Hand-over note, visit to the farm-machinery dealer group

They sell and hire machines to spraying contractors and want a battery-powered, six-rotor crop-spraying drone under their own service network. Their customers work on small, wet or steep fields where a tractor can't go. They expect to take 300 a year.

What they need:

- It carries 16 L of spray liquid (16 kg) and flies for 9 minutes on one charge, reckoned at full take-off weight.
- Contractors already charge 12-cell, 44.4 V lithium packs in the field, so the voltage is fixed. A pack is changed at every refill, by hand and without tools.
- All rotors together can lift at least twice the full take-off weight, for gusts and quick stops.
- With its battery but no liquid it weighs 25 kg at most. Two people carry it over a ditch.
- Ready to fly, it measures no more than 2.7 m over the blade tips. For the road it folds into a 1.6 m square without tools. One person does the folding, and nothing may flop about meanwhile.
- It sprays at least 2.5 L/min, over a strip at least 3 m wide, from 2 m above the crop.
- It survives a landing at 0.5 m/s with a full tank.

It lives in its own mist: pesticide, liquid fertiliser, dust and splashes, thrown back by the rotors. It is wiped down, not hosed. The pilot wants to see forward, and wants lamps that show where each arm ends at dusk.

The dealers repair in the yard or on the field edge. A propeller or a motor must come off with hand tools and no soldering, and the electronics must be reachable without taking the arms off.

Processes and suppliers are open.

## Design

**What it has to lift**

I start with a mass budget: 15.5 kg of aircraft, 6 kg of battery and 16 kg of liquid, 37.5 kg at take-off. That is 368 N, so each of six rotors hovers at 61 N. Twice the weight asks 123 N of each. I aim for 147 N, which gives 882 N in all.

The brief allows 2.7 m over the tips. Six rotors on a circle stand as far from each other as from the centre. Using the whole 2.7 m, with 63 mm between discs, would give 858 mm propellers on a 921 mm radius. Their larger discs would save power, but the folded craft would then be about 1,586 mm wide, which leaves 14 mm of the 1.6 m. I take 762 mm (30 inch) propellers on an 825 mm radius: 2,412 mm over the tips, with the same 63 mm gap.

Such a propeller needs about 2.5 N m at 2,500 rpm in hover and 6 N m at 3,900 rpm for full thrust. Hover takes 2.5 × 262 rad/s × 6 = 3.9 kW at the shafts, and I allow 4.7 kW from the battery. Nine minutes of that is 705 Wh. A 22 Ah pack holds 44.4 × 22 = 977 Wh, so 28% remains.

**Folding without hitting the floor**

The arm axes stand 525 mm up. An arm folded downward from the hub reaches 661 mm from its pin to its lamp, and strikes the ground. So the arms swing sideways round the hub on upright pins, each behind the next. A folded arm would cross its neighbour if that still stood out, so the user goes round twice, half a fold at a time. This is why the hinge must hold at any angle: two disc springs press friction plates with 1,300 N. With the blades laid back along the arms, the craft folds into about 1,420 × 1,360 mm.

The motors have no brake, and their magnets resist turning only weakly. So before an arm is swung in, a hook-and-loop strap ties its folded blades down to the tube. The loop takes about 410 mm, and the strap is 480 mm long. In flight it is wound tight round the tube, since a loose end could reach the propeller.

At full thrust the hinge carries 147 N × 0.604 m = 89 N m. If the pin took this, its two cheeks, 17 mm apart between centres, would each see about 5 kN, and any play would rattle in flight. Instead a fluted union nut on a coarse 50 × 3 thread draws two butt faces shut through a cone. Tipping about the edge of the 48 mm barrel asks 89 / 0.024 = 3.7 kN of it. Tightening it that far takes about 20 N m even greased, more than a bare hand gives, so it needs a fixed lever, which isn't drawn yet. The pin's eye has 0.1 mm of play, so that the faces close first. To fold, the nut is undone by three turns and slid back. Socket, fitting and nut are 7075-T6, turned and then milled. The 19 mm way through socket and fitting passes the drive plug, so no lead is cut to remove an arm.

**Arms and hub**

The arm is a 30 × 2 mm tube. Just beyond its bonded spigot the moment is 147 × 0.543 = 80 N m, and the section modulus is 1,155 mm³, hence 69 MPa. Phenolic laminate is sawn and routed easily, but in it the arm would bend some 65 mm. I take carbon-epoxy of 70 GPa and 600 MPa, roughly ten times as stiff, in which it bends about 6.5 mm. The tubes are roll-wrapped, and the two 3 mm hub plates are routed from 0/90 twill. In wet fertiliser carbon eats away bare aluminium, so the aluminium parts that touch it are anodised.

The plates lie 42 mm apart, with six screws through each into every arm socket. At full thrust each six carry 147 × 0.667 / 0.045 = 2.2 kN, which presses on the walls of their holes with 30 MPa. The top one has a 160 mm opening, through which the distribution board lifts out.

**Drives**

A direct outrunner saves a gearbox in the mist. At 100 rpm per volt it could reach 4,440 rpm unloaded, above the 3,900 needed. It is rated at 3 N m and peaks at 6. Stator, windings and magnets are a bought set; base and bell are turned here. The rotor runs in two sealed 6901 bearings, of which the lower takes the 147 N of lift against a shoulder in the base. The 80 A controller sits in an aluminium case between motor and arm, and is set to 60 A, or 2.66 kW. Full thrust takes 6 × 408 = 2.45 kW at the shaft, which needs 92% efficiency. At hover's 84% each rotor gives about 138 N. The blades are moulded in PA6-GF30 and turn on steel bushes, so spinning pulls them straight.

**Liquid and battery on the centre line**

The tank is rotationally moulded HDPE with a 3.5 mm wall, which suits 300 a year and gives one seamless hollow. It holds 16 L with about 3 L of air above. It hangs under the hub on four M5 rods inside aluminium tubes, so the rods clamp metal and not plastic.

A battery on the hub would block the way to the electronics. I lay it on the tank, where it slides in from behind, between padded lips and under two straps. It sits 30 mm behind the centre, against the pump, filler and camera in front.

From the bottom cap the liquid passes a flow meter, a bought diaphragm pump, a check valve and a manifold. Four 6 mm hoses run through arms 1, 4, 5 and 6 to drop rods under the motors. Two of these are the side arms, which sets the rods 1,650 mm apart. Eight 110-01 tips pass about 0.39 L/min each at 3 bar, 3.1 L/min together; the pump gives 5.

**Shell, legs and leads**

The canopy is vacuum-formed ASA. It sheds splashes but doesn't seal, so the board is varnished and rubber baffles stand behind its arches. Silicone grease is packed into all plugs and sockets under it, and whoever parts one must grease it afresh. The legs are two bent 6061-T6 frames, stiffened by a solid bar at each of the two places where they meet.

Each arm's two power leads and throttle wire run inside the tube, with a loop in the hub for the 30 mm that folding takes. The drives' rail has no fuse, since a blown one would drop the craft. By a current sensor's signal the flight controller holds the battery to 160 A after five seconds, so full thrust is for seconds only.

**Building and mending it**

Each arm is built on its socket on the bench, then screwed to the bottom plate. Legs, tank and hoses follow, then the top plate, the board through its opening, the canopy, the balanced propellers, and last the battery. A propeller comes off with four screws. A motor comes off with its case: two hood screws, one plug, four case screws. Six screws free the canopy, which then goes up and sideways past the aerial.

**Check against the brief**

- 16 L: met by the tank's volume, to be confirmed by filling.
- 9 minutes: met on paper with 28% left, or 24% at the added-up weight below; to be tested.
- 44.4 V, pack changed by hand: met, with two straps and one plug.
- Twice the weight: not shown. The pieces and a full tank add up to 38.7 kg, or 380 N. At 44.4 V the drives give about 830 N for five seconds, 2.2 times as much, but below some 39 V less than twice. The pack's maker must state its voltage at 360 A, near the end of a charge; if it sags that far, a stiffer pack is needed. At 147 N the carbon-epoxy arms bear 69 MPa of their 600, and up to 350 beside the spigot screw's hole.
- 25 kg: met on paper. The budget is 21.5 kg; adding up the pieces gives nearer 22.7, to be weighed. Two people then carry about 11 kg each, by opposite arms.
- 2.7 m open: met, 2,412 mm. 1.6 m square folded: met, about 1,420 mm.
- Folding by one person without tools: met on level ground once the nuts have their levers, though the arms must go in by turns. Whether the hinges' friction holds them on a steep field is to be tested. The folded propellers stay put, since a strap ties both blades to their arm.
- 2.5 L/min: met at 3 bar; the pressure at the tips is to be tested. 3 m strip: to be tested, since the downwash shapes it.
- Landing at 0.5 m/s: I estimate that the legs yield from about 0.75 m/s with both skids down together; to be tested. Landing on one skid, as on a slope, has still to be worked out.
- Mist and splashes: missed, since the canopy doesn't seal and the power plugs under it are open ones. Liquid fertiliser conducts, and could short them and drop the craft wherever the grease is missing. Whether the grease keeps it out must be tested before release. Sealed power plugs must replace the open ones, and the battery's too, which sits outside the canopy without grease.
- Forward view: open, since the camera feeds a part ordered as a radio receiver; it must be one that also sends video. Arm lamps: met, one at each of the six ends.
- Propeller and motor off without soldering, electronics reachable with the arms on: met. To lift the distribution board right out, its two battery leads must be unsoldered.

One hazard remains at the filler. The branch hoses pass less than 50 mm above the filler's lip. The 30 mm strainer lifts out beneath them, but filling wants a bent spout. Pesticide poured there from a can would splash the hands. So a filling hose with a hooked spout and a hand valve must be sold with each craft; it isn't in the model yet.

design.py (build123d, millimetres) builds the pieces and their assembly, and ends with product, the parts list, where each made piece names the folder of its shop programs. Its other words: bodies: what moves as one, the first standing still; joins: how the copies of a body hold; joints: a tree, each at 0 in the pose drawn; stops: copies that meet at the end of a range; cables: drawn only; order: each copy with the way it comes from, and how far; show: about six seconds of the product at work; carries: the load of its use; yearly: how many are made in a year; spec: the ratings, loads, sizes and flows of such a product; drives: what moves each axis; tools: tool points with their payload; balances: it walks, flies, swims or balances. Part 1 of 4:

FILE: design.py
"""Six-rotor crop sprayer: 16 L tank, 1650 mm motor diagonal, 30 inch folding propellers, arms that fold sideways round the hub."""
import functools
import math
from bisect import bisect

from build123d import *


# ---- Layout. The nose points to -y; arm 1 points to +x, the others follow anticlockwise.
ARM_Z = 525  # arm axes above the floor
ROTOR_R = 825
HINGE_R = 221  # fold pins, under the lock sleeves
ARM_STEP = 60
ARMS = (1, 2, 3, 4, 5, 6)
SPRAY_ARMS = (1, 4, 5, 6)
CCW_ARMS, CW_ARMS = (1, 3, 5), (2, 4, 6)
PROP_ANGLE = {1: 92, 2: -25, 3: 15, 4: 84, 5: -27, 6: -27}
CLEAR = {3: 3.4, 4: 4.5, 5: 5.5, 6: 6.6}  # clearance holes, ISO 273 medium
PITCH = {3: 0.5, 4: 0.7, 5: 0.8, 6: 1}
WASHER_M4 = (9, 4.3, 0.8)  # ISO 7089: outside, bore, thickness
BOND = 0.05  # play of a bonded seat
LEAD_IN = 0.5

# ---- Hub plates
PLATE_T, PLATE_GAP, PLATE_CORNER = 3, 42, 5
FLOOR_Z, CEILING_Z = ARM_Z - PLATE_GAP / 2, ARM_Z + PLATE_GAP / 2  # the plates' inner faces
BOTTOM_REACH, BOTTOM_HALF = 196, 27  # at each arm
BOTTOM_SIDE, BOTTOM_NOSE = ((181, 45), (181, 124)), (58, 207)
TOP_REACH, TOP_HALF = 190, 32
TOP_SIDE, TOP_NOSE = ((164, 40), (161, 74)), (55, 194)
TOP_OPENING, KEY_HOLE = 160, 10  # the board comes out through the first, a key reaches the leg screws through the second
GROMMET, GROMMET_FLANGE = (12, 8, 16), 2  # hole, bore and flange
GLAND_THREAD, GLAND_PITCH, GLAND_HOLE, GLAND_H = 12, 1.5, 12.2, 21  # cable glands M12 x 1.5 seal and grip the battery leads
HOSE_ENTRY_R, HOSE_ENTRY_T, HOSE_SIDE = 144, 46, {1: 1, 4: -1, 5: 1, 6: -1}  # each hose comes in beside its socket; its bight gives the 30 mm that folding takes
WIRE_ENTRIES = ((-112, -112), (112, -112))
WHIPS, WHIP_D, WHIP_L = ((-114, -92), (114, -92)), 5, 66  # the radio's aerials hang under the hub

# ---- Arm socket, hinge fitting and lock sleeve: x runs outward from the hinge plane
SOCKET_D, SOCKET_WAIST_D, SOCKET_BORE, SOCKET_BAND = 50, 38, 30, 12
SOCKET_STATIONS, SOCKET_SCREW_Y = (-90, -63, -36), 8.5
SOCKET_BORE_END, SOCKET_FUNNEL, SOCKET_NECK_D = -14, 25, 39
LOCK_THREAD, LOCK_PITCH, LOCK_FROM, LOCK_TO = 50, 3, -22, -11  # a coarse stub thread on the socket, which grit doesn't jam
LOCK_ROOT_D, LOCK_GROOVE_W, LOCK_GROOVE_X, LOCK_GROOVE_TURNS, LOCK_FLANK_PLAY = 48.1, 1, -24, 5, 0.03
BARREL_D, CABLE_WAY, CABLE_MOUTH, MOUTH_RUN = 48, 19, 21, 2  # the way passes an XT60 plug
PIN_D, PIN_Y, PIN_HEAD_D, PIN_HEAD_PLAY, EYE_PLAY = 6, 16, 7.5, 0.04, 0.1  # the eye's play lets the butt faces close first
PIN_KEY, PIN_KEY_DEPTH, PIN_THREAD_L = 3, 3, 6
KNUCKLE_R, KNUCKLE_PLAY, FORK_W, FORK_OVER, TONGUE_W = BARREL_D / 2 - PIN_Y, 0.1, 12, 22, 8.4
LUG_RELIEF_Y, TONGUE_RELIEF_Y, RELIEF_R = 7, 5.5, 3.3
FOLD_PLATE_W, FOLD_PLATE_T = 14, 0.91  # a friction plate on each face of the tongue
DISC_D, DISC_BORE, DISC_T, DISC_CONE, DISC_TRAVEL = 12.5, 6.2, 0.7, 0.3, 0.22  # two nested disc springs press with 1300 N: 3 to 5 N m hold a folded arm
CONE_X, CONE_ANGLE, FITTING_L, SPIGOT_L = 11, 30, 16, 45  # the sleeve pulls on the fitting's cone
SLEEVE_D, SLEEVE_FROM, SLEEVE_TO, SLEEVE_NOSE_L, SLEEVE_NOSE_D = 55, -20, 22, 10, 40
SLEEVE_PLAY, SLEEVE_MOUTH, SLEEVE_ROOT_D, SLEEVE_RELIEF_D, SLEEVE_RELIEF = 0.4, 52, 50.4, 50.6, (-10, -5)
SLEEVE_RING_CORD, RING_GROOVE_X, RING_GROOVE_D, RING_GROOVE_W = 2, 19, 33.5, 2.65  # a greased O-ring on the tube brakes the sleeve, tight or run back
FLUTES, FLUTE_D, FLUTE_DEPTH, FLUTE_L = 12, 6.35, 1, 30
LOCK_TURNS = 10  # the sleeve leaves its thread after three turns and then slides clear of the hinge; the joint counts it all as turns
SPIGOT_SCREW_X = SLEEVE_TO + LOCK_TURNS * LOCK_PITCH + 3  # its head stops the sleeve
FOLD, BLADE_PARK = 90, 85
SHIELD_R, SHIELD_T, SHIELD_MOUTH = 33, 3, 24

# ---- Arm tube and motor pod: x runs outward from the motor's axis, z up from the arm's
TUBE_D, TUBE_WALL, POD_OUTER, POD_INNER = 30, 2, 41, -60
TUBE_FROM = HINGE_R + FITTING_L
TUBE_L = ROTOR_R + POD_OUTER - TUBE_FROM
TUBE_LEAD_L, TUBE_LEAD_ANGLE = 1.5, 20  # a lead-in for the sleeve's O-ring at each end; its edges and those of the cross holes are sanded round
WIRE_HOLE_X, WIRE_HOLE_D, WIRE_HOLE_EDGE, HOSE_HOLE_X, HOSE_HOLE_D = 20, CABLE_WAY, 1, -61, 14  # the leads rise beyond the controller's end
POD_W, POD_CORNER = 46, 4
PLATFORM_FROM, PLATFORM_TO = 13, 18
CLAMP_D, CLAMP_FROM, CLAMP_TO, SLIT = 36, -38, 26, 2
EARS_W, EARS_Z, EARS_SLOPE = 12, -34, 15
CLAMP_SCREWS, CLAMP_SCREW_Z, TWIST_SCREW_X, SPARE_HOLE_X, SPARE_HOLE_D = (-18, 19), -24.5, -9, 6, 2.5
SCALLOP_X, SCALLOP_D, SCALLOP_DEPTH = 20, 6.35, 1.5  # two in each side of the clamp
CASE_RIBS, CASE_RIB_PITCH, CASE_RIB_GAP, CASE_RIB_DEPTH = 6, 2.4, 1, 1.2  # across the case's inner corners
CASE_SCREWS = [(x, y) for x in (POD_INNER + 5, POD_OUTER - 5) for y in (-18, 18)]
GASKET_T, GASKET_GAP, GASKET_W, CASE_PAD_D = 1, 0.8, 3.2, 7  # four pads carry the case, and set the gasket's squeeze
CASE_Z, MOTOR_Z = PLATFORM_TO + GASKET_GAP, 37
CASE_WALL, CASE_ROOF, CASE_BOSS, POCKET_R = 2, 3, 10, 3.3
LEAD_SLOT_W, LEAD_SLOT_H, LEAD_SEAL_SQUEEZE, PHASE_D, PHASE_YS = 16, 6.5, 0.3, 2.6, (-2.9, 0, 2.9)
PHASE_BAR_W, PHASE_BAR_T, PHASE_BAR_Z = 12, 3, 20.5  # the controller's three output bars, in one moulding
PHASE_PLUG_X, PHASE_PLUG_W, PHASE_PLUG_T, PHASE_PLUG_Z, PHASE_PLUG_H = -65.5, 18, 8, 31, 12  # under the hood
ESC_L, ESC_W, ESC_X, ESC_LEAD_Z = 56, 36, -18, 25.5
COVER_FROM, COVER_TO, COVER_W, COVER_LOW, COVER_HIGH, COVER_WALL, COVER_EAR = -73, -45, 23, 17, 46, 1.5, 2
LENS_W, LENS_CHIN, LENS_SKIRT, LENS_DOME, LENS_DOME_D, LENS_WALL, LENS_SPIGOT = 36, 11, 10, 16, 27, 1.8, 10
RIVET_BACK, RIVET_HOLE = 5, 3.1  # a snap rivet at each side holds the lamp
BLADE_STRAP_X, BLADE_STRAP_D, BLADE_STRAP_W, BLADE_STRAP_L = -210, 43, 20, 480  # drawn as in flight, wound round the tube; it ties the folded blades down

# ---- Motor: z from the foot of its base
PILOT_D, PILOT_H = 30, 1.5
FOOT_D, FOOT_RIM_D, FOOT_CONE, FOOT_H, FOOT_NOTCHES, FOOT_NOTCH_W, FOOT_NOTCH_R = 60, 74, 6, 8, 8, 10, 24
MOTOR_PCD = 38
POST_D, POST_TOP, SHOULDER_D, SHOULDER_TOP, POST_BORE = 30, 35, 33, 11, 21.5
BEARING_BORE, BEARING_D, BEARING_W, BEARING_RING_D = 12, 24, 6, 15.8  # 6901
BEARINGS_Z = (5, POST_TOP - BEARING_W)
SEAT_D, JOURNAL_D = BEARING_D - 0.01, BEARING_BORE - 0.01  # M7 with retaining compound, and g6
SPACER_D, SPACER_BORE, SPACER_L = 15, 12.2, BEARINGS_Z[1] - BEARINGS_Z[0] - BEARING_W
SHAFT_END, SHAFT_WASHER_T = BEARINGS_Z[0] + 0.5, 2  # the shaft stops short, so that its screw clamps both inner rings and the spacer
STATOR_D, STACK_Z, STACK_H, TEETH, YOKE_D, YOKE_BORE, COIL_OVER = 78, 14, 20, 36, 56, 48, 3.5
BELL_D, RING_Z, RING_TOP, BELL_TOP = 86, 9, 40, 44
RING_BORE, MAGNETS, AIR_GAP, MAGNET_W = 83, 40, 0.5, 5
BELL_UNDER, BELL_WEB, BELL_BOSS_D, BELL_SPIGOT_BORE, BELL_STEP_D = 36, 2, 36, 78, 15.5
VENTS, VENT_W = 18, 6.35
SHAFT_HEAD_D, SHAFT_HEAD_H, SHAFT_PRESS, SHAFT_TAP, SHAFT_DRILL = 16, 2, 0.04, 11, 14

# ---- Propeller: z from the top of the bell
PROP_D, PIVOT_R = 762, 23.5
BUSH_D, BUSH_BORE, BUSH_L, BUSH_SEAT, BUSH_PLAY = 8, 5.1, 11, 2, 0.03  # each blade turns on a steel bush, sunk in the hub and clamped by its bolt
HUB_D, HUB_LOBE_D, HUB_H, PROP_PCD, COUNTERBORE_D, COUNTERBORE_H = 36, 22, 10, 24, 7.5, 4.5
HUB_POST_D, HUB_POST_Y, HUB_POST_TAP, HUB_POST_DRILL, PROP_PLATE_T, PROP_PLATE_BORE = 7, 13.5, 7, 9.5, 3.04, 8
ROOT_D, ROOT_T, ROOT_BORE, FRICTION_T, FRICTION_D = 26, 7.8, BUSH_D + 0.2, 0.5, 20
BLADE_Z = HUB_H + FRICTION_T + ROOT_T / 2
PROP_PLATE_Z = HUB_H - BUSH_SEAT + BUSH_L
BLADE_LAND = 0.8  # blunt edges, so that the mould fills
BLADE_SWING = 110
BLADE_RING_BORE, BLADE_RING_CORD, BLADE_RING_W, BLADE_RING_DEPTH = 12, 2.5, 3.2, 1.85  # an O-ring in the root's upper face presses the friction washers
ROOT_WEB = 3  # the root is cored from both faces
SHANK_WALL, SHANK_RIB, SHANK_RIB_YS, SHANK_RIM_D, SHANK_CORE_TO = 4, 2.4, (-7.5, 0, 7.5), 25, 58  # the neck is cored from its back only, so that its face, which lift stretches, runs unbroken
# Under 2 kN of pull and its share of full thrust the neck bears 40 MPa, and 23 in hover
# 30 x 9 inch: 62 N and 2.5 N m at 2500 rpm, 150 N and 6 N m at 3900. From the pivot: distance, leading edge, trailing edge, thickness, pitch angle, camber, taper toward the edges
BLADE_ROWS = [(3, 12.3, -12.3, 7.5, 0, 0, 0.4), (16, 14, -14, 7.5, 0, 0, 0.4), (28, 14, -14, 7.2, 0, 0, 0.4), (42, 16, -22, 5.6, 9, 0.5, 0.5), (62, 19, -41, 4.4, 17, 2.2, 0.8),
              (85, 22, -45, 4.3, 16, 3.4, 0.8), (125, 22, -45, 4.2, 13.5, 3.8, 0.8), (175, 21, -42, 3.8, 11, 3.7, 0.8), (230, 19, -38, 3.3, 9, 3.3, 0.8),
              (285, 16, -33, 2.7, 7.5, 2.8, 0.8), (330, 10, -27, 2.1, 6.6, 2, 0.8), (PROP_D / 2 - PIVOT_R, -2, -19, 1.5, 6.2, 0.8, 0.8)]

# ---- Drop rods: z from the arm's axis
HOLDER_D, HOLDER_FLATS, HOLDER_TOP, HOLDER_CONE, HOLDER_END, HOLDER_END_D, HOLDER_SCREW_Z = 22, 20, -24, -38, -52, 15, -29
ROD_D, ROD_BORE, ROD_TOP, ROD_END = 12, 10, -38, -124
ROD_SLOT_Z, ROD_SLOT_L, ROD_SLOT_W = -69, 20, 7
VALVE_Z, SWIVEL_Z, FORK_Z, TIP_SPREAD, TIP_SEAT = -136, -160, -174, 45, 13
UNION_AT, UNION_L = (-33, -42), 28

# ---- Canopy: z from its rim
CANOPY_Z, CANOPY_WALL, CANOPY_DRAFT, CANOPY_EDGE = 506, 2, 6, 5
DECK_H, EAVES_H, ROOF_H = 66, 86, 107
SHROUD_REACH, SHROUD_HALF = 198, 38
CANOPY_SIDE, CANOPY_NOSE = ((171, 44), (168, 75)), (58, 203)  # the tail repeats the nose
ROOF_SIDE, ROOF_CORNER, ROOF_TOP = (163, 48), (112, 155), (108, 70)
CORNER_SLOPES = (60, 35)
CHANNEL_HALF, CHANNEL_DEPTH, CHANNEL_RUN = 57, 3, 72
ARCH_R, ARCH_RISE = 31, 9
CANOPY_POSTS = [(x, y) for x in (-42, 42) for y in (-181, 181)] + [(-181, 26), (181, 26)]
CANOPY_POST_H = CANOPY_Z + DECK_H - CANOPY_WALL - CEILING_Z - PLATE_T
CAMERA_Y, CAMERA_W, CAMERA_H, CAMERA_BACK, CAMERA_FRONT, BEZEL_T = -192, 68, 38, 14, 18.5, 6
CAMERA_SCREWS, LAMP_X, LAMP_Z, LAMP_D = (-30, 0, 30), 28, 24, 15
MAST_AT, MAST_D, MAST_BORE, MAST_L, MAST_SEAT = (171, -115), 6, 4, 132, 10
MAST_FOOT_D, MAST_FOOT_TOP_D, MAST_FOOT_H, MAST_FOOT_TAP = 15, 10, 26, 9
PUCK_D, PUCK_H = 58, 12

# ---- Legs: for a touchdown at 0.5 m/s with a full tank
LEG_D, LEG_WALL, LEG_BEND = 17.462, 1.5, 50  # 11/16 inch tube
LEG_TOP, LEG_KNEE = (118, 165, 488.5), (222, 230, 305)
LEG_SCREW_X, SADDLE_L, SADDLE_W, SADDLE_H, TIE_X = 50, 140, 14, 6, 82
JOINER_D, JOINER_L = 14.287, 140  # 9/16 inch bar inside the tubes' top runs, where they bend most

# ---- Tank: z from its waist
TANK_Z, TANK_WALL, TANK_ROOT, BAY_EDGE, SEAT_EDGE = 245, 3.5, 2, 4.5, 1.2
TANK_HALF_W, BOWL_DEPTH, TANK_TOP, TANK_EDGE = 150, 147, 119, 25
TANK_HALF_L, TANK_FULLNESS = 175, (2.1, 3.6)  # 16 L, and 3 L of air over it
BAY_Z, BAY_FRONT, BAY_LEAN, STRAP_Y, STRAP_W, STRAP_T, GROOVE_W, GROOVE_DEPTH = 103, -126, 10, 60, 25, 1.5, 30, 3
EAR_PROFILE, EAR_HALF_L, EAR_EDGE = [(120, -4), (185, -4), (185, 9), (168, 71), (138.5, 116), (120, 116)], 88, 6
HANGER_X, HANGER_Y, HANGER_D, HANGER_WALL, HANGER_ROD = 163, 57, 7.938, 1.2, 300
EAR_SEAT_TOP, EAR_SEAT_UNDER, EAR_POCKET_W, EAR_POCKET_X, EAR_SLOT_W = 62, EAR_PROFILE[0][1], 20, 153, 8.6
HANGER_FOOT_D, HANGER_FOOT_TOP_D, HANGER_FOOT_H, HANGER_FOOT_FLOOR = 24, 12, 9, 2  # holds the tube square to the plate
HANGER_L = FLOOR_Z - PLATE_T - HANGER_FOOT_FLOOR - TANK_Z - EAR_SEAT_UNDER  # the tube runs through the flange, so that the rod clamps metal only
TANK_COLLAR_D, TANK_COLLAR_H = 16, 8
NECK_AT, NECK_LEAN, NECK_D, NECK_L, NECK_CONE = (0, -200, 143), 15, 108, 270, 6
CAP_THREAD, CAP_PITCH, CAP_THREAD_L, MOUTH_D, DRAIN_Z = 96, 6, 22, 80, -165
NECK_ROOT_D, CAP_ROOT_D, CAP_BORE, CREST_W, CAP_GROOVE_W, FLANK, FLANK_PLAY = 92, 97.4, 93.4, 1.2, 2, 30, 0.15  # a coarse drum-cap thread
NECK_THREAD_Z, NECK_TURNS, CAP_RELIEF_D, CAP_RELIEF_FROM, CAP_RELIEF_TO = -19, 2, 97.8, -11, -4.2
CAP_GASKET_D, CAP_UNDERCUT_D, CAP_UNDERCUT_W = 95, 95.2, 2.15  # the gasket snaps in behind a lip
LIP_STOCK = 0.5  # the mould parts across both necks, so this much is faced off their lips for the gaskets
PUMP_AT, PUMP_SLOPE, PUMP_SCREW_X, PUMP_SCREW_Y, PUMP_AXIS, PUMP_FOOT = (0, -165, -62), 40, 33, 22, 32, 6
PUMP_PORT_Y, PUMP_PORT_X = -55, 32
PUMP_FOOT_HOLE = CLEAR[5]  # the pump is ordered with these holes in its feet: round M4 screws they take up the scatter of the tank's inserts
BEAD, BEAD_R = ((67, -173, 28), (112, -161, 28)), 8
SPARE_X, SPARE_Z = 79, 92  # two spare inserts in the front
INSERT_D, INSERT_L, INSERT_POCKET, INSERT_TIGHT = 6, 8, 9, 0.08  # the inserts are melted into blind moulded pockets, so that the wall stays closed
STRAINER_RIM_D, STRAINER_RIM_T, STRAINER_DEPTH, FILTER_DEPTH = 84, 1.4, 30, 14  # the strainer lifts out under the manifold's hoses
CAP_H, CAP_WALL, CAP_RIBS, CAP_RIB_D, CAP_GASKET_T, CAP_SQUEEZE = 24, 3, 10, 107, 2, 0.3
VENT_D, VENT_BEAD_D, VENT_UMBRELLA_D, VENT_LIP = 4, 5.2, 12, 1
PORT_THREAD, PORT_PITCH, PORT_BOSS_D, PORT_BOSS_H = 9.73, 0.907, 17, 5  # G1/8
TRAY_W, TRAY_T, TRAY_CORNER, TRAY_SCREW, TRAY_SLOT_W, TRAY_WINDOW, TRAY_WINDOW_PITCH = 222, 1.52, 12, (102, 100), 4, (130, 72), 95
TRAY_LIP_W, TRAY_LIP_H, TRAY_LIP_CORNER, TRAY_BEND, TRAY_PLAY = 100, 14, 4, 2, 2  # a padded lip stops the battery at each end
TRAY_TAB_W, TRAY_EYE = 20, 8.2  # four tabs close round the hangers: they keep them in the tank's slots, and make all four carry a side load
TRAY_SCREW_SLOT_L, TRAY_SCREW_SLOT_W = 8, 4.8  # the slots point at the tank's middle, and let each insert lie 2 mm nearer or further as the tank shrinks
TRAY_EDGE = 0.3  # the cut edges that a hand meets are broken by this much, which isn't drawn
TRAY_PAD_X, TRAY_PAD, LIP_PAD = 80, (20, 270, 1.5), (90, 10, 1.5)
BATTERY_W, BATTERY_H, BATTERY_EDGE, BATTERY_SLOPE = 190, 52, 3, (50, 26)
BATTERY_L, BATTERY_Y = 300, 30  # 2.8 L for 977 Wh
PLUG_AT, PLUG_RISE, PLUG_L = (-82, -BATTERY_L / 2 - 9, 33), 15, 24  # from the middle of the battery's underside
PLUG_W, PLUG_H, PLUG_POLES, PLUG_POLE_D = 15, 29, (-7, 7), 9  # QS9

# ---- Plumbing
HOSE_D, HOSE_BORE, BRANCH_D, BRANCH_BORE, HOSE_GRIP = 8, 5.5, 6, 4, 12
METER_X, METER_L, METER_INLET = -177, 42, 22
CHECK_AT, CHECK_RISE, CHECK_L = (128, -148, 179), 50, 42
MANIFOLD_AT, MANIFOLD_L, MANIFOLD_STUBS, MANIFOLD_DROP, MANIFOLD_POST = (15, -203, 478.5), 66, (-13, 0, 13), 16, 15
PUMP_LEAD, PUMP_PLUG_D, PUMP_PLUG_L = ((108, -190, 184), (128, -177, 258)), 7, 40  # the straight in which the pump's lead parts

# ---- Electronics, all
BOARD_FLATS, BOARD_T, BOARD_POST, BOARD_POST_R, BOARD_HOLE = 136, 2, 15, 58, 3.2
BOARD_Z = FLOOR_Z + BOARD_POST
BOARD_POSTS = [(BOARD_POST_R * math.cos(math.radians(a)), BOARD_POST_R * math.sin(math.radians(a))) for a in (30, 150, 210, 330)]
DRIVE_SOCKET_R, DRIVE_PLUG_END, DRIVE_PLUG_Z = 60, 24, 4.2
AUX_SOCKETS = ((-11, 42), (11, 42), (0, 57))
BATTERY_PADS, LEAD_HOLE = ((13, -47), (-13, -47)), 5  # plus, minus
SENSOR, SENSOR_BORE = (20, 20, 9), 8
XT60_PITCH, XT30_PITCH, XT_HOLE = 7.2, 5, 2.7
LOOP_R, LOOP_FROM = 18, 85  # a loop in each drive lead gives the 30 mm that folding takes
CONTROLLER, CONTROLLER_PAD = (74, 50, 22), 3
MODULE = (46, 30, 12)
POWER_MODULE_AT, RECEIVER_AT, PUMP_DRIVER_AT = (0, 112), (0, -112), (104, -60)

UP = (Align.CENTER, Align.CENTER, Align.MIN)
DOWN = (Align.CENTER, Align.CENTER, Align.MAX)
FLIP, ENDS = Rot(180, 0, 0), [Rot(0, 0, 0), Rot(0, 0, 180)]
TO_X, TO_Y, TO_MINUS_Y = Rot(0, 90, 0), Rot(-90, 0, 0), Rot(90, 0, 0)  # turn +z to that axis


def sin(a):
    return math.sin(math.radians(a))


def cos(a):
    return math.cos(math.radians(a))


def tan(a):
    return math.tan(math.radians(a))


def circle_of(pcd, count=4, first=45):
    return [(pcd / 2 * cos(first + 360 * k / count), pcd / 2 * sin(first + 360 * k / count)) for k in range(count)]


def star(reach, half, side, nose):
    """The hub's outline: a flat at each arm, with the given corners between the arms, mirrored both ways."""
    arm = [(reach * cos(ARM_STEP) - t * sin(ARM_STEP), reach * sin(ARM_STEP) + t * cos(ARM_STEP)) for t in (-half, half)]
    quarter = [(reach, half), *side, *arm, nose]
    upper = quarter + [(-x, y) for x, y in reversed(quarter)]
    return upper + [(x, -y) for x, y in reversed(upper)]


def radial(arm, r, t=0):
    a = ARM_STEP * (arm - 1)
    return r * cos(a) - t * sin(a), r * sin(a) + t * cos(a)


def bends(corners, radius):
    """Points and headings where the straights and arcs of a rounded polyline meet."""
    p = [Vector(c) for c in corners]
    way = [(b - a).normalized() for a, b in zip(p, p[1:])]
    out = [(p[0], way[0])]
    for corner, a, b in zip(p[1:], way, way[1:]):
        back = radius * tan(a.get_angle(b) / 2)
        out += [(corner - a * back, a), (corner + b * back, b)]
    return out + [(p[-1], way[-1])]


def bent_tube(corners, radius, d, bore):
    spots = bends(corners, radius)
    with BuildPart() as tube:
        with BuildLine() as path:
            for k, ((a, way), (b, _)) in enumerate(zip(spots, spots[1:])):
                TangentArc(a, b, tangent=way) if k % 2 else Line(a, b)
        with BuildSketch(Plane(origin=spots[0][0], z_dir=spots[0][1])):
            Circle(d / 2)
            Circle(bore / 2, mode=Mode.SUBTRACT)
        sweep(path=path.line)
    return tube.part


def ring(d, bore, h):
    with BuildPart() as part:
        Cylinder(d / 2, h, align=UP)
        Cylinder(bore / 2, h, align=UP, mode=Mode.SUBTRACT)
    return part.part


def thread_ridge(crest, root, width, z, turns, pitch):
    """A right-hand ridge that starts on +y at that height, swept half a turn at a time; its crest points out or in."""
    foot = width / 2 + abs(crest - root) * tan(FLANK)
    section = Plane.XZ * Polygon((crest, -width / 2), (crest, width / 2), (root, foot), (root, -foot), align=None, mode=Mode.PRIVATE).face()
    half = Solid.sweep(section, Edge.make_helix(pitch, pitch / 2, crest), is_frenet=True)
    return [Pos(0, 0, z + k * pitch / 2) * Rot(0, 0, 90 + 180 * k) * half for k in range(int(2 * turns))]


# ======== Hub

SOCKET_SCREWS = [radial(k, HINGE_R + x, t) for k in ARMS for x in SOCKET_STATIONS for t in (-SOCKET_SCREW_Y, SOCKET_SCREW_Y)]
HANGERS = [(x, y) for x in (-HANGER_X, HANGER_X) for y in (-HANGER_Y, HANGER_Y)]
LEG_SCREWS = [(x, y) for y in (-LEG_TOP[1], LEG_TOP[1]) for x in (-LEG_SCREW_X, LEG_SCREW_X)]
GROMMETS = [radial(k, HOSE_ENTRY_R, HOSE_SIDE[k] * HOSE_ENTRY_T) for k in SPRAY_ARMS] + list(WIRE_ENTRIES)
BOTTOM_HOLES = {CLEAR[3]: BOARD_POSTS + [(x, CAMERA_Y) for x in CAMERA_SCREWS], CLEAR[4]: SOCKET_SCREWS + [MAST_AT], CLEAR[5]: HANGERS + LEG_SCREWS,
                CLEAR[6]: WHIPS, GROMMET[0]: GROMMETS, GLAND_HOLE: BATTERY_PADS}
TOP_HOLES = {CLEAR[3]: CANOPY_POSTS, CLEAR[4]: SOCKET_SCREWS, KEY_HOLE: LEG_SCREWS, TOP_OPENING: [(0, 0)]}


def hub_plate(outline, holes):
    with BuildPart() as plate:
        with BuildSketch() as plan:
            Polygon(*outline, align=None)
            fillet(plan.vertices(), PLATE_CORNER)
            for d, places in holes.items():
                with Locations(*places):
                    Circle(d / 2, mode=Mode.SUBTRACT)
        extrude(amount=PLATE_T)
    return plate.part


def make_bottom_plate():
    return hub_plate(star(BOTTOM_REACH, BOTTOM_HALF, BOTTOM_SIDE, BOTTOM_NOSE), BOTTOM_HOLES)


def make_top_plate():
    return hub_plate(star(TOP_REACH, TOP_HALF, TOP_SIDE, TOP_NOSE), TOP_HOLES)


def knuckle_waste(side):
    """All that lies on that side of the hinge plane but the knuckle, whose round end also guides the cables of a folded arm."""
    r = KNUCKLE_R
    with BuildSketch() as waste:
        with Locations((side * r, 0)):
            Rectangle(2 * r, 2 * BARREL_D)
        with Locations((0, PIN_Y)):
            Circle(r, mode=Mode.SUBTRACT)
            Polygon(*[(0, 0), (0, -r), (side * r * tan(22.5), -r), (side * r * sin(45), -r * cos(45))][::side], align=None, mode=Mode.SUBTRACT)
    return waste.sketch


SOCKET_FROM, SOCKET_TO = SOCKET_STATIONS[0] - SOCKET_BAND / 2, SOCKET_STATIONS[-1] + SOCKET_BAND / 2
NOTCH = KNUCKLE_R + KNUCKLE_PLAY
LOCK_CHAMFER = (LOCK_THREAD - BARREL_D) / 2
TONGUE_UNDER = FOLD_PLATE_T - FORK_W / 2
TONGUE_TOP = TONGUE_UNDER + TONGUE_W
DISCS_Z = TONGUE_TOP + FOLD_PLATE_T
PIN_HEAD_Z = DISCS_Z + 2 * DISC_T + DISC_CONE - DISC_TRAVEL


def make_arm_socket():
    bands = [p for x in SOCKET_STATIONS for p in ((x - SOCKET_BAND / 2, SOCKET_WAIST_D / 2), (x - SOCKET_BAND / 2, SOCKET_D / 2),
                                                  (x + SOCKET_BAND / 2, SOCKET_D / 2), (x + SOCKET_BAND / 2, SOCKET_WAIST_D / 2))]
    funnel = (SOCKET_FUNNEL - CABLE_WAY) / 2 / tan(59)
    groove = thread_ridge(LOCK_ROOT_D / 2, LOCK_THREAD / 2 + 0.3, LOCK_GROOVE_W, LOCK_GROOVE_X, LOCK_GROOVE_TURNS, LOCK_PITCH)
    with BuildPart() as socket:
        with BuildSketch():
            Polygon((SOCKET_FROM, SOCKET_BORE / 2 + LEAD_IN), *bands[1:-1], (SOCKET_TO, SOCKET_NECK_D / 2), (LOCK_FROM, SOCKET_NECK_D / 2), (LOCK_FROM, LOCK_THREAD / 2),
                    (LOCK_TO - LOCK_CHAMFER, LOCK_THREAD / 2), (LOCK_TO, BARREL_D / 2), (KNUCKLE_R, BARREL_D / 2), (KNUCKLE_R, CABLE_MOUTH / 2), (0, CABLE_MOUTH / 2),
                    (-MOUTH_RUN, CABLE_WAY / 2), (SOCKET_BORE_END + funnel, CABLE_WAY / 2), (SOCKET_BORE_END, SOCKET_FUNNEL / 2), (SOCKET_BORE_END, SOCKET_BORE / 2),
                    (SOCKET_FROM + LEAD_IN, SOCKET_BORE / 2), align=None)
        revolve(axis=Axis.X)
        add([TO_X * piece for piece in groove], mode=Mode.SUBTRACT)
        with Locations(Pos(SOCKET_STATIONS[1], 0, PLATE_GAP / 2), Pos(SOCKET_STATIONS[1], 0, -PLATE_GAP / 2) * FLIP):  # flats for the plates
            Box(SOCKET_TO - SOCKET_FROM, SOCKET_D, SOCKET_D, align=UP, mode=Mode.SUBTRACT)
        with Locations(*[(x, y, 0) for x in SOCKET_STATIONS for y in (-SOCKET_SCREW_Y, SOCKET_SCREW_Y)]):
            Cylinder(2, SOCKET_D, mode=Mode.SUBTRACT)  # M4
        extrude(knuckle_waste(1), amount=BARREL_D, both=True, mode=Mode.SUBTRACT)
        with BuildSketch(Plane.YZ.offset(-NOTCH)):  # the fork: its slot and its two cheeks
            Rectangle(BARREL_D, FORK_W, align=(Align.MIN, Align.CENTER))
            with Locations(*[(LUG_RELIEF_Y, s * (FORK_OVER + BARREL_D) / 2) for s in (-1, 1)]):
                RectangleRounded(BARREL_D, BARREL_D, RELIEF_R, align=(Align.MIN, Align.CENTER))
        extrude(amount=3 * KNUCKLE_R, mode=Mode.SUBTRACT)
        with Locations((0, PIN_Y)):
            Cylinder(PIN_HEAD_D / 2, BARREL_D, align=UP, mode=Mode.SUBTRACT)
            Cylinder(PIN_D / 2, BARREL_D, align=DOWN, mode=Mode.SUBTRACT)  # M6
    return socket.part


SPIGOT_D = TUBE_D - 2 * TUBE_WALL - 4 * BOND  # room for the epoxy, and for the scatter of a wrapped tube's bore
CONE_END_D = BARREL_D - 2 * (FITTING_L - CONE_X) / tan(CONE_ANGLE)


def make_hinge_fitting():
    end = FITTING_L + SPIGOT_L
    with BuildPart() as fitting:
        with BuildSketch():
            Polygon((-KNUCKLE_R, CABLE_MOUTH / 2), (-KNUCKLE_R, BARREL_D / 2), (CONE_X, BARREL_D / 2), (FITTING_L, CONE_END_D / 2), (FITTING_L, SPIGOT_D / 2),
                    (end - 1, SPIGOT_D / 2), (end, SPIGOT_D / 2 - 1), (end, CABLE_MOUTH / 2), (end - MOUTH_RUN, CABLE_WAY / 2), (MOUTH_RUN, CABLE_WAY / 2), (0, CABLE_MOUTH / 2), align=None)
        revolve(axis=Axis.X)
        extrude(knuckle_waste(-1), amount=BARREL_D, both=True, mode=Mode.SUBTRACT)
        with BuildSketch(Plane.YZ.offset(NOTCH)):  # leaves the tongue
            with Locations((TONGUE_RELIEF_Y, TONGUE_TOP + BARREL_D / 2), (TONGUE_RELIEF_Y, TONGUE_UNDER - BARREL_D / 2)):
                RectangleRounded(BARREL_D, BARREL_D, RELIEF_R, align=(Align.MIN, Align.CENTER))
        extrude(amount=-3 * KNUCKLE_R, mode=Mode.SUBTRACT)
        with Locations((0, PIN_Y)):
            Cylinder((PIN_D + EYE_PLAY) / 2, BARREL_D, mode=Mode.SUBTRACT)
        with Locations((SPIGOT_SCREW_X, 0, 0)):
            Cylinder(1.5, TUBE_D, align=DOWN, mode=Mode.SUBTRACT)  # M3
    return fitting.part


def make_fold_pin():
    """Its head runs in the upper cheek and bears on the disc springs. It is screwed into the lower cheek, with thread locker, until the arm takes 6 N at the motor."""
    r, head, end, top = PIN_D / 2, (PIN_HEAD_D - PIN_HEAD_PLAY) / 2, -FORK_OVER / 2, FORK_OVER / 2
    with BuildPart() as pin:
        with BuildSketch(Plane.XZ):
            Polygon((0, end), (r - LEAD_IN, end), (r, end + LEAD_IN), (r, PIN_HEAD_Z), (head, PIN_HEAD_Z), (head, top - LEAD_IN), (head - LEAD_IN, top), (0, top), align=None)
        revolve(axis=Axis.Z)
        with BuildSketch(Plane.XY.offset(top)):
            RegularPolygon(PIN_KEY / 2, 6, major_radius=False)
        extrude(amount=-PIN_KEY_DEPTH, mode=Mode.SUBTRACT)
    return pin.part


def make_fold_plate():
    """Its square end lies against the floor of the fork's slot, so that only the tongue turns on it."""
    with BuildPart() as plate:
        with BuildSketch():
            Circle(FOLD_PLATE_W / 2)
            Rectangle(KNUCKLE_R, FOLD_PLATE_W, align=(Align.MAX, Align.CENTER))
            Circle(DISC_BORE / 2, mode=Mode.SUBTRACT)
        extrude(amount=FOLD_PLATE_T)
    return plate.part


SLEEVE_BORE, SLEEVE_NECK = BARREL_D + SLEEVE_PLAY, TUBE_D + SLEEVE_PLAY
SLEEVE_CONE = [(CONE_X + (BARREL_D - d) / 2 * tan(CONE_ANGLE), d / 2) for d in (SLEEVE_BORE, SLEEVE_NECK)]
SLEEVE_LEAD_IN = (SLEEVE_MOUTH - SLEEVE_BORE) / 2 / tan(CONE_ANGLE)
LOCK_PLAY = 2 * LOCK_GROOVE_W + (SLEEVE_ROOT_D - LOCK_ROOT_D) * tan(FLANK) - LOCK_PITCH
SLEEVE_GROOVE_X = LOCK_GROOVE_X + (LOCK_PITCH + LOCK_PLAY) / 2 - LOCK_FLANK_PLAY  # drawn tight, on the flank that pulls


def make_lock_sleeve():
    """A union nut. It screws onto the socket, and its cone draws the fitting's butt face shut; it carries the pull of the thrust's moment, and the pin stays free."""
    groove = thread_ridge(SLEEVE_ROOT_D / 2, SLEEVE_BORE / 2 - 0.3, LOCK_GROOVE_W, SLEEVE_GROOVE_X, LOCK_GROOVE_TURNS, LOCK_PITCH)
    relief = [(x, d / 2) for x, ds in zip(SLEEVE_RELIEF, ((SLEEVE_BORE, SLEEVE_RELIEF_D), (SLEEVE_RELIEF_D, SLEEVE_BORE))) for d in ds]
    with BuildPart() as sleeve:
        with BuildSketch():
            Polygon((SLEEVE_FROM, SLEEVE_MOUTH / 2), (SLEEVE_FROM, SLEEVE_D / 2 - LEAD_IN), (SLEEVE_FROM + LEAD_IN, SLEEVE_D / 2), (SLEEVE_TO - SLEEVE_NOSE_L, SLEEVE_D / 2),
                    (SLEEVE_TO, SLEEVE_NOSE_D / 2), (SLEEVE_TO, SLEEVE_NECK / 2), *reversed(relief + SLEEVE_CONE), (SLEEVE_FROM + SLEEVE_LEAD_IN, SLEEVE_BORE / 2), align=None)
        revolve(axis=Axis.X)
        add([TO_X * piece for piece in groove], mode=Mode.SUBTRACT)
        with Locations(Pos(RING_GROOVE_X, 0, 0) * TO_X):
            Cylinder(RING_GROOVE_D / 2, RING_GROOVE_W, mode=Mode.SUBTRACT)
        with BuildSketch(Plane.YZ.offset(SLEEVE_TO)):  # grip flutes
            with PolarLocations((SLEEVE_D + FLUTE_D) / 2 - FLUTE_DEPTH, FLUTES):
                Circle(FLUTE_D / 2)
        extrude(amount=-FLUTE_L, mode=Mode.SUBTRACT)
    return sleeve.part


def make_splash_shield():
    """Stands behind the canopy's arch, round the socket; a baffle, not a seal."""
    with BuildPart() as shield:
        with BuildSketch():
            with Locations((0, ARCH_RISE)):
                Circle(SHIELD_R)
                Rectangle(2 * SHIELD_R, 2 * SHIELD_R, align=(Align.CENTER, Align.MAX))
            with Locations((0, -PLATE_GAP / 2)):
                Rectangle(3 * SHIELD_R, 2 * SHIELD_R, align=(Align.CENTER, Align.MAX), mode=Mode.SUBTRACT)
            Circle(SOCKET_NECK_D / 2, mode=Mode.SUBTRACT)
            Rectangle(SHIELD_MOUTH, PLATE_GAP, align=(Align.CENTER, Align.MAX), mode=Mode.SUBTRACT)
        extrude(amount=SHIELD_T)
    return shield.part


def facet(at, toward, slope, inset):
    """A roof plane through a point, falling toward that heading."""
    normal = Vector(*toward).normalized() * sin(slope) + Vector(0, 0, cos(slope))
    return Plane(origin=Vector(at) - normal * inset, z_dir=normal)


def canopy_roof(inset):
    (sx, sy), (cx, cy), (tx, ty) = ROOF_SIDE, ROOF_CORNER, ROOF_TOP
    corner = Vector(cy - sy, sx - cx).normalized()
    eaves = Vector(sx, sy, EAVES_H) - corner * (EAVES_H - DECK_H) / tan(CORNER_SLOPES[0])
    front_slope = math.degrees(math.atan2(ROOF_H - DECK_H, cy - ty))
    side_slope = math.degrees(math.atan2(ROOF_H - EAVES_H, sx - tx))
    with BuildPart() as roof:
        with Locations((0, 0, DECK_H - 2 * CANOPY_WALL)):
            Box(4 * sx, 4 * cy, ROOF_H - DECK_H + 2 * CANOPY_WALL - inset, align=UP)
        for u in (-1, 1):
            split(bisect_by=facet((u * sx, 0, DECK_H), (u, 0), 90 - CANOPY_DRAFT, inset), keep=Keep.BOTTOM)
            split(bisect_by=facet((u * tx, 0, ROOF_H), (u, 0), side_slope, inset), keep=Keep.BOTTOM)
            split(bisect_by=facet((0, u * cy, DECK_H), (0, u), front_slope, inset), keep=Keep.BOTTOM)
            for v in (-1, 1):
                toward = (u * corner.X, v * corner.Y)
                split(bisect_by=facet((u * sx, v * sy, DECK_H), toward, CORNER_SLOPES[0], inset), keep=Keep.BOTTOM)
                split(bisect_by=facet((u * eaves.X, v * eaves.Y, EAVES_H), toward, CORNER_SLOPES[1], inset), keep=Keep.BOTTOM)
        grow = inset * tan(22.5)  # the channel's flanks stand at 45 degrees
        with BuildSketch(Plane.XY.offset(ROOF_H - inset)):
            Rectangle(2 * (CHANNEL_HALF + grow), 2 * cy)
        for u in (-1, 1):
            with BuildSketch(Plane(origin=(0, u * ty, ROOF_H), x_dir=(1, 0, 0), z_dir=(0, u * sin(front_slope), cos(front_slope))).offset(-inset)):
                Rectangle(2 * (CHANNEL_HALF + grow), 2 * (CHANNEL_RUN + grow))
        extrude(amount=-CHANNEL_DEPTH, taper=45, mode=Mode.SUBTRACT)
    return roof.part


@functools.cache
def canopy_body(inset, below=0):
    """The canopy as a solid: its outside, or with inset its inside, which is the forming tool."""
    with BuildPart() as body:
        with BuildSketch(Plane.XY.offset(-inset - below)):
            Polygon(*star(SHROUD_REACH, SHROUD_HALF, CANOPY_SIDE, CANOPY_NOSE), align=None)
            offset(amount=(DECK_H + inset + below) * tan(CANOPY_DRAFT) - inset / cos(CANOPY_DRAFT), kind=Kind.INTERSECTION)
        extrude(amount=DECK_H + below, taper=CANOPY_DRAFT)
        fillet(body.edges().filter_by(lambda e: e.center().Z > 1), CANOPY_EDGE - inset)
        add(canopy_roof(inset))
    return body.part


ARCH_Z = ARM_Z + ARCH_RISE - CANOPY_Z
WINDOW_W, WINDOW_H, WINDOW_R = CAMERA_W + 2, CAMERA_H + FLOOR_Z + 1.5 - CANOPY_Z, 5


def make_canopy():
    with BuildPart() as canopy:
        add(canopy_body(0))
        add(canopy_body(CANOPY_WALL), mode=Mode.SUBTRACT)
        for k in ARMS:
            with BuildSketch(Plane.YZ.rotated((0, 0, ARM_STEP * (k - 1))).offset(SHROUD_REACH - 6)):
                with Locations((0, ARCH_Z)):
                    Circle(ARCH_R)
                    Rectangle(2 * ARCH_R, 2 * ARCH_R, align=(Align.CENTER, Align.MAX))
        with BuildSketch(Plane.XZ.offset(CANOPY_NOSE[1] - 6)):
            RectangleRounded(WINDOW_W, 2 * WINDOW_H, WINDOW_R)
        extrude(amount=16, mode=Mode.SUBTRACT)
        with Locations(*[(x, y, DECK_H) for x, y in CANOPY_POSTS]):
            Cylinder(CLEAR[3] / 2, 4 * CANOPY_WALL, mode=Mode.SUBTRACT)
    return canopy.part


def make_mast_foot():
    with BuildPart() as foot:
        with BuildSketch(Plane.XZ):
            Polygon((2, 0), (MAST_FOOT_D / 2, 0), (MAST_FOOT_D / 2, MAST_FOOT_TAP), (MAST_FOOT_TOP_D / 2, MAST_FOOT_H), (MAST_D / 2 + BOND, MAST_FOOT_H),
                    (MAST_D / 2 + BOND, MAST_FOOT_H - MAST_SEAT), ((4 - PITCH[4]) / 2, MAST_FOOT_H - MAST_SEAT), ((4 - PITCH[4]) / 2, MAST_FOOT_TAP), (2, MAST_FOOT_TAP), align=None)
        revolve(axis=Axis.Z)
    return foot.part


def make_mast():
    return ring(MAST_D, MAST_BORE, MAST_L)


# ======== Arm and motor pod

TUBE_MOTOR_X = ROTOR_R - TUBE_FROM
TUBE_HOLES = [(SPIGOT_SCREW_X - FITTING_L, FLIP, CLEAR[3]), (TUBE_MOTOR_X + HOSE_HOLE_X, FLIP, HOSE_HOLE_D),
              (TUBE_MOTOR_X + TWIST_SCREW_X, TO_Y, 3.3), (TUBE_MOTOR_X + WIRE_HOLE_X, Rot(0, 0, 0), WIRE_HOLE_D),
              *[(TUBE_L - RIVET_BACK, side, RIVET_HOLE) for side in (TO_Y, TO_MINUS_Y)]]


def make_arm_tube():
    with BuildPart() as tube:
        with BuildSketch(Plane.YZ):
            Circle(TUBE_D / 2)
            Circle(TUBE_D / 2 - TUBE_WALL, mode=Mode.SUBTRACT)
        extrude(amount=TUBE_L)
        for side in (0, -1):
            end = tube.faces().sort_by(Axis.X)[side]
            chamfer(end.outer_wire().edges(), TUBE_LEAD_L * tan(TUBE_LEAD_ANGLE), TUBE_LEAD_L, reference=end)
        for x, way, d in TUBE_HOLES:
            with Locations(Pos(x, 0, 0) * way):
                Cylinder(d / 2, TUBE_D, align=UP, mode=Mode.SUBTRACT)
    return tube.part


def mount_section():
    """The extruded section: platform, ring and ears."""
    with BuildSketch() as section:
        Circle(CLAMP_D / 2 - 0.1)
        with Locations((0, PLATFORM_FROM)):
            Rectangle(POD_W, PLATFORM_TO - PLATFORM_FROM, align=(Align.CENTER, Align.MIN))
        Rectangle(EARS_W, -EARS_Z, align=(Align.CENTER, Align.MAX))
        Circle(TUBE_D / 2, mode=Mode.SUBTRACT)
    return section.sketch


POD_L, POD_X = POD_OUTER - POD_INNER, (POD_OUTER + POD_INNER) / 2
SCALLOPS = [(u * SCALLOP_X, v * ((CLAMP_D + SCALLOP_D) / 2 - SCALLOP_DEPTH)) for u in (-1, 1) for v in (-1, 1)]
SPARE_HOLES = [Pos(SPARE_HOLE_X, 0, 0) * TO_Y, Pos(SPARE_HOLE_X, 0, 0) * TO_MINUS_Y, Pos(TWIST_SCREW_X, 0, 0) * TO_MINUS_Y]  # for further pins


def make_motor_mount():
    with BuildPart() as mount:
        extrude(Plane.YZ.offset(POD_INNER) * mount_section(), amount=POD_L)
        fillet(mount.edges().filter_by(Axis.Z).filter_by(lambda e: abs(e.center().Y) > POD_W / 2 - 1), POD_CORNER)
        with BuildSketch(Plane.XZ):  # the ring is cut back at both ends, and the ears slope at the inner one
            with Locations((CLAMP_FROM, PLATFORM_FROM)):
                Rectangle(POD_W, POD_L, align=(Align.MAX, Align.MAX))
            with Locations((CLAMP_TO, PLATFORM_FROM)):
                Rectangle(POD_W, POD_L, align=(Align.MIN, Align.MAX))
            Polygon((CLAMP_FROM, EARS_Z + EARS_SLOPE), (CLAMP_FROM, EARS_Z), (CLAMP_FROM + EARS_SLOPE, EARS_Z), align=None)
        extrude(amount=POD_W, both=True, mode=Mode.SUBTRACT)
        Box(POD_L, SLIT, -EARS_Z, align=DOWN, mode=Mode.SUBTRACT)
        with Locations(*[(x, y, PLATFORM_FROM) for x, y in CASE_SCREWS]):
            Cylinder(CLEAR[3] / 2, PLATFORM_TO, align=UP, mode=Mode.SUBTRACT)
        with Locations((WIRE_HOLE_X, 0, 0)):
            Cylinder(WIRE_HOLE_D / 2, PLATFORM_TO, align=UP, mode=Mode.SUBTRACT)
        chamfer(mount.edges(Select.LAST).sort_by(Axis.Z)[-1], WIRE_HOLE_EDGE)
        with Locations(*SCALLOPS):
            Cylinder(SCALLOP_D / 2, CLAMP_D / 2, mode=Mode.SUBTRACT)
        with Locations(*SPARE_HOLES):
            Cylinder(SPARE_HOLE_D / 2, CLAMP_D, align=UP, mode=Mode.SUBTRACT)
        with Locations(*[Pos(x, 0, CLAMP_SCREW_Z) * TO_Y for x in CLAMP_SCREWS]):
            Cylinder(CLEAR[4] / 2, EARS_W, align=UP, mode=Mode.SUBTRACT)
            Cylinder(2, EARS_W, align=DOWN, mode=Mode.SUBTRACT)  # M4 in the far ear
        with Locations(Pos(0, 0, HOLDER_SCREW_Z) * TO_Y):
            Cylinder(CLEAR[4] / 2, POD_W, mode=Mode.SUBTRACT)
        with Locations(Pos(TWIST_SCREW_X, 0, 0) * TO_Y):
            Cylinder(1.5, CLAMP_D, align=UP, mode=Mode.SUBTRACT)  # M3, pins the tube against twisting
    return mount.part


def case_pocket(wall=CASE_WALL, boss=CASE_BOSS):
    with BuildSketch() as pocket:
        with Locations((POD_X, 0)):
            Rectangle(POD_L - 2 * wall, POD_W - 2 * boss)
            Rectangle(POD_L - 2 * boss, POD_W - 2 * wall)
        fillet(pocket.vertices(), POCKET_R)
    return pocket.sketch


CASE_H = MOTOR_Z - CASE_Z
RIB_FLOORS = [Pos(POD_INNER + POD_CORNER, s * (POD_W / 2 - POD_CORNER), 0) * Rot(0, 0, s * 135) * Pos(POD_CORNER - CASE_RIB_DEPTH, 0, 0) for s in (-1, 1)]

RIB_GAPS_Z = [(CASE_H - CASE_RIB_GAP - (CASE_RIBS - 1) * CASE_RIB_PITCH) / 2 + k * CASE_RIB_PITCH for k in range(CASE_RIBS)]


def make_controller_case():
    with BuildPart() as case:
        with BuildSketch():
            with Locations((POD_X, 0)):
                RectangleRounded(POD_L, POD_W, POD_CORNER)
        extrude(amount=CASE_H)
        chamfer(case.edges().group_by(Axis.Z)[-1], LEAD_IN)
        extrude(case_pocket(), amount=CASE_H - CASE_ROOF, mode=Mode.SUBTRACT)
        with Locations((POD_INNER, 0, 0)):  # closes over the seal of the controller's output bars
            Box(3 * CASE_WALL, LEAD_SLOT_W, LEAD_SLOT_H, align=UP, mode=Mode.SUBTRACT)
        with Locations(*[floor * Pos(0, 0, z) for floor in RIB_FLOORS for z in RIB_GAPS_Z]):
            Box(POD_CORNER, 3 * POD_CORNER, CASE_RIB_GAP, align=(Align.MIN, Align.CENTER, Align.MIN), mode=Mode.SUBTRACT)
        with Locations((0, 0, CASE_H)):  # locates the motor
            Cylinder(PILOT_D / 2 + BOND, PILOT_H, align=DOWN, mode=Mode.SUBTRACT)
        with Locations(*circle_of(MOTOR_PCD)):
            Cylinder(CLEAR[4] / 2, CASE_H, align=UP, mode=Mode.SUBTRACT)
        with Locations(*[(x, y, -GASKET_GAP) for x, y in CASE_SCREWS]):
            Cylinder(CASE_PAD_D / 2, GASKET_GAP, align=UP)
            Cylinder(1.5, CASE_H + GASKET_GAP, align=UP, mode=Mode.SUBTRACT)  # M3
    return case.part


def make_case_gasket():
    with BuildPart() as gasket:
        with BuildSketch():
            with Locations((POD_X, 0)):
                RectangleRounded(POD_L, POD_W, POD_CORNER)
            add(case_pocket(GASKET_W, CASE_BOSS + 1.9), mode=Mode.SUBTRACT)
            notch = CASE_PAD_D + 0.4
            for x, y in CASE_SCREWS:  # it passes inside the pads
                with Locations((x + math.copysign(notch / 2, x), y + math.copysign(notch / 2, y))):
                    RectangleRounded(2 * notch, 2 * notch, notch / 2, mode=Mode.SUBTRACT)
        extrude(amount=GASKET_T)
    return gasket.part


COVER_DRAFT, COVER_SHUT_OFF, COVER_PLAY = 1, 3, 0.1  # the open edges lean where the mould's halves shut on each other


def cover_body(inset):
    """The hood over the phase plug, as a solid; z from the top of the controller case."""
    low, high = COVER_LOW - MOTOR_Z, COVER_HIGH - MOTOR_Z - inset
    with BuildPart() as body:
        with BuildSketch(Plane.XY.offset(low)):
            with Locations((COVER_FROM + inset, 0)):
                RectangleRounded(3 * COVER_W, COVER_W - 2 * inset, 4 - inset, align=(Align.MIN, Align.CENTER))
        extrude(amount=high - low, taper=COVER_DRAFT)
        fillet(body.edges().group_by(Axis.Z)[-1], 2.5 - inset)
    return body.part


def cover_ears():
    with BuildPart() as ears:
        with BuildSketch():
            with Locations((CASE_SCREWS[0][0], 0)):
                SlotOverall(POD_W - 1, 9, rotation=90)
        extrude(amount=COVER_EAR)
    return ears.part


def cover_end():
    """What lies beyond the hood's open end."""
    with BuildSketch(Plane.XZ) as end:
        lean = COVER_W * tan(COVER_SHUT_OFF)
        Polygon((COVER_TO + lean, -COVER_W), (0, -COVER_W), (0, COVER_W), (COVER_TO - lean, COVER_W), align=None)
    return end.sketch


def cover_relief():
    """The room that the controller case takes."""
    with BuildSketch(Plane.XZ) as relief:
        edge, low = POD_INNER - COVER_PLAY, COVER_LOW - MOTOR_Z
        Polygon((edge, 0), (edge + low * tan(COVER_SHUT_OFF), low), (0, low), (0, 0), align=None)
    return relief.sketch


def make_lead_cover():
    with BuildPart() as cover:
        add(cover_body(0))
        add(cover_ears())
        add(cover_body(COVER_WALL), mode=Mode.SUBTRACT)
        extrude(cover_end(), amount=POD_W, both=True, mode=Mode.SUBTRACT)
        extrude(cover_relief(), amount=POD_W, both=True, mode=Mode.SUBTRACT)
        with Locations(*CASE_SCREWS[:2]):
            Cylinder(CLEAR[3] / 2, COVER_EAR, align=UP, mode=Mode.SUBTRACT)
    return cover.part


LENS_DRAFT = 4


def lens_body(inset):
    """Skirt of a tip lamp, as a solid; z runs outward from the tube's end, y up."""
    with BuildPart() as body:
        with BuildSketch():
            with Locations((0, -LENS_CHIN / 2)):
                SlotOverall(LENS_W + LENS_CHIN - 2 * inset, LENS_W - 2 * inset, rotation=90)
        extrude(amount=LENS_SKIRT - inset, taper=LENS_DRAFT)
        fillet(body.edges().group_by(Axis.Z)[-1], 2.5 - inset)
    return body.part


def lens_wall():
    """Radius and height of the dome and the spigot that goes into the tube: outside, then inside."""
    spigot, dome = SPIGOT_D / 2, LENS_DOME_D / 2
    outside = [(spigot - 0.15, -LENS_SPIGOT), (spigot, 0), (dome, 0), (dome + 0.15, LENS_SKIRT - 1), (dome - 1, LENS_DOME - 2), (dome - 3.5, LENS_DOME), (0, LENS_DOME)]
    inside = [(0, LENS_DOME - LENS_WALL), (dome - 4.2, LENS_DOME - LENS_WALL), (dome - 2.7, LENS_DOME - 3), (spigot - LENS_WALL, -LENS_SPIGOT)]
    return outside, inside


def lens_as_moulded():
    outside, inside = lens_wall()
    with BuildPart() as lens:
        add(lens_body(0))
        add(lens_body(LENS_WALL), mode=Mode.SUBTRACT)
        with BuildSketch(Plane.XZ):
            Polygon((0, -LENS_SPIGOT), *outside, align=None)
        revolve(axis=Axis.Z)
        with BuildSketch(Plane.XZ):
            Polygon((0, -LENS_SPIGOT), *inside, align=None)
        revolve(axis=Axis.Z, mode=Mode.SUBTRACT)
    return lens.part


def make_lamp_lens():
    moulded = lens_as_moulded()
    with BuildPart() as lens:
        add(moulded)
        with Locations(Pos(0, 0, -RIVET_BACK) * TO_X):
            Cylinder(RIVET_HOLE / 2, TUBE_D, mode=Mode.SUBTRACT)
    return lens.part


def make_rod_holder():
    with BuildPart() as holder:
        with BuildSketch(Plane.XZ):
            Polygon((0, HOLDER_TOP), (HOLDER_D / 2, HOLDER_TOP), (HOLDER_D / 2, HOLDER_CONE), (HOLDER_END_D / 2, HOLDER_END), (ROD_D / 2 + BOND, HOLDER_END),
                    (ROD_D / 2 + BOND, ROD_TOP), (0, ROD_TOP), align=None)
        revolve(axis=Axis.Z)
        with Locations((0, 0, EARS_Z)):  # the fork sits up against the mount's ears
            Box(HOLDER_D, EARS_W + 2 * BOND, HOLDER_D, align=UP, mode=Mode.SUBTRACT)
            with Locations(*[(0, s * (HOLDER_FLATS + HOLDER_D) / 2) for s in (-1, 1)]):
                Box(HOLDER_D, HOLDER_D, HOLDER_D, align=UP, mode=Mode.SUBTRACT)
        with Locations(Pos(0, 0, HOLDER_SCREW_Z) * TO_Y):
            Cylinder(CLEAR[4] / 2, HOLDER_D, align=UP, mode=Mode.SUBTRACT)
            Cylinder(2, HOLDER_D, align=DOWN, mode=Mode.SUBTRACT)  # M4 in the far cheek
    return holder.part


ROD_L = ROD_TOP - ROD_END


def make_drop_rod():
    with BuildPart() as rod:
        add(ring(ROD_D, ROD_BORE, ROD_L))
        with BuildSketch(Plane.YZ):  # the hose comes in here
            with Locations((0, ROD_SLOT_Z - ROD_END)):
                SlotOverall(ROD_SLOT_L, ROD_SLOT_W, rotation=90)
        extrude(amount=-ROD_D, mode=Mode.SUBTRACT)
    return rod.part


# ======== Motor

def make_motor_base():
    seat, lower, upper = SEAT_D / 2, BEARINGS_Z[0] + BEARING_W, BEARINGS_Z[1]
    with BuildPart() as base:
        with BuildSketch(Plane.XZ):
            Polygon((seat + LEAD_IN, 0.2 - PILOT_H), (PILOT_D / 2, 0.2 - PILOT_H), (PILOT_D / 2, 0), (FOOT_D / 2, 0), (FOOT_RIM_D / 2, FOOT_CONE), (FOOT_RIM_D / 2, FOOT_H),
                    (SHOULDER_D / 2, FOOT_H), (SHOULDER_D / 2, SHOULDER_TOP), (POST_D / 2, SHOULDER_TOP), (POST_D / 2, POST_TOP - LEAD_IN), (POST_D / 2 - LEAD_IN, POST_TOP),
                    (seat + LEAD_IN, POST_TOP), (seat, POST_TOP - LEAD_IN), (seat, upper), (POST_BORE / 2, upper), (POST_BORE / 2, lower), (seat, lower), (seat, 0.2 - PILOT_H + LEAD_IN), align=None)
        revolve(axis=Axis.Z)
        with BuildSketch():  # cooling air comes in between the spokes
            with PolarLocations(FOOT_NOTCH_R, FOOT_NOTCHES):
                SlotOverall(FOOT_D / 2, FOOT_NOTCH_W, align=(Align.MIN, Align.CENTER))
        extrude(amount=FOOT_H, mode=Mode.SUBTRACT)
        with Locations(*circle_of(MOTOR_PCD)):
            Cylinder(2, FOOT_H, align=UP, mode=Mode.SUBTRACT)  # M4
    return base.part


def make_motor_bell():
    spigot = (RING_BORE - BOND) / 2
    with BuildPart() as bell:
        with BuildSketch(Plane.XZ):
            Polygon((BEARING_BORE / 2, POST_TOP), (BELL_STEP_D / 2, POST_TOP), (BELL_STEP_D / 2, BELL_UNDER), (BELL_BOSS_D / 2, BELL_UNDER), (BELL_BOSS_D / 2, BELL_TOP - BELL_WEB),
                    (BELL_SPIGOT_BORE / 2, BELL_TOP - BELL_WEB), (BELL_SPIGOT_BORE / 2, BELL_UNDER), (spigot - LEAD_IN, BELL_UNDER), (spigot, BELL_UNDER + LEAD_IN), (spigot, RING_TOP),
                    (BELL_D / 2, RING_TOP), (BELL_D / 2, BELL_TOP - LEAD_IN), (BELL_D / 2 - LEAD_IN, BELL_TOP), (BEARING_BORE / 2, BELL_TOP), align=None)
        revolve(axis=Axis.Z)
        with BuildSketch(Plane.XY.offset(BELL_UNDER)):  # the rim is a fan, and throws the cooling air out
            with PolarLocations(BELL_SPIGOT_BORE / 2 + 2, VENTS):
                Rectangle(2 * VENT_W, VENT_W)
        extrude(amount=BELL_TOP - BELL_WEB - BELL_UNDER, mode=Mode.SUBTRACT)
        with Locations(*[(x, y, BELL_UNDER) for x, y in circle_of(PROP_PCD)]):
            Cylinder(2, BELL_TOP, align=UP, mode=Mode.SUBTRACT)  # M4
    return bell.part
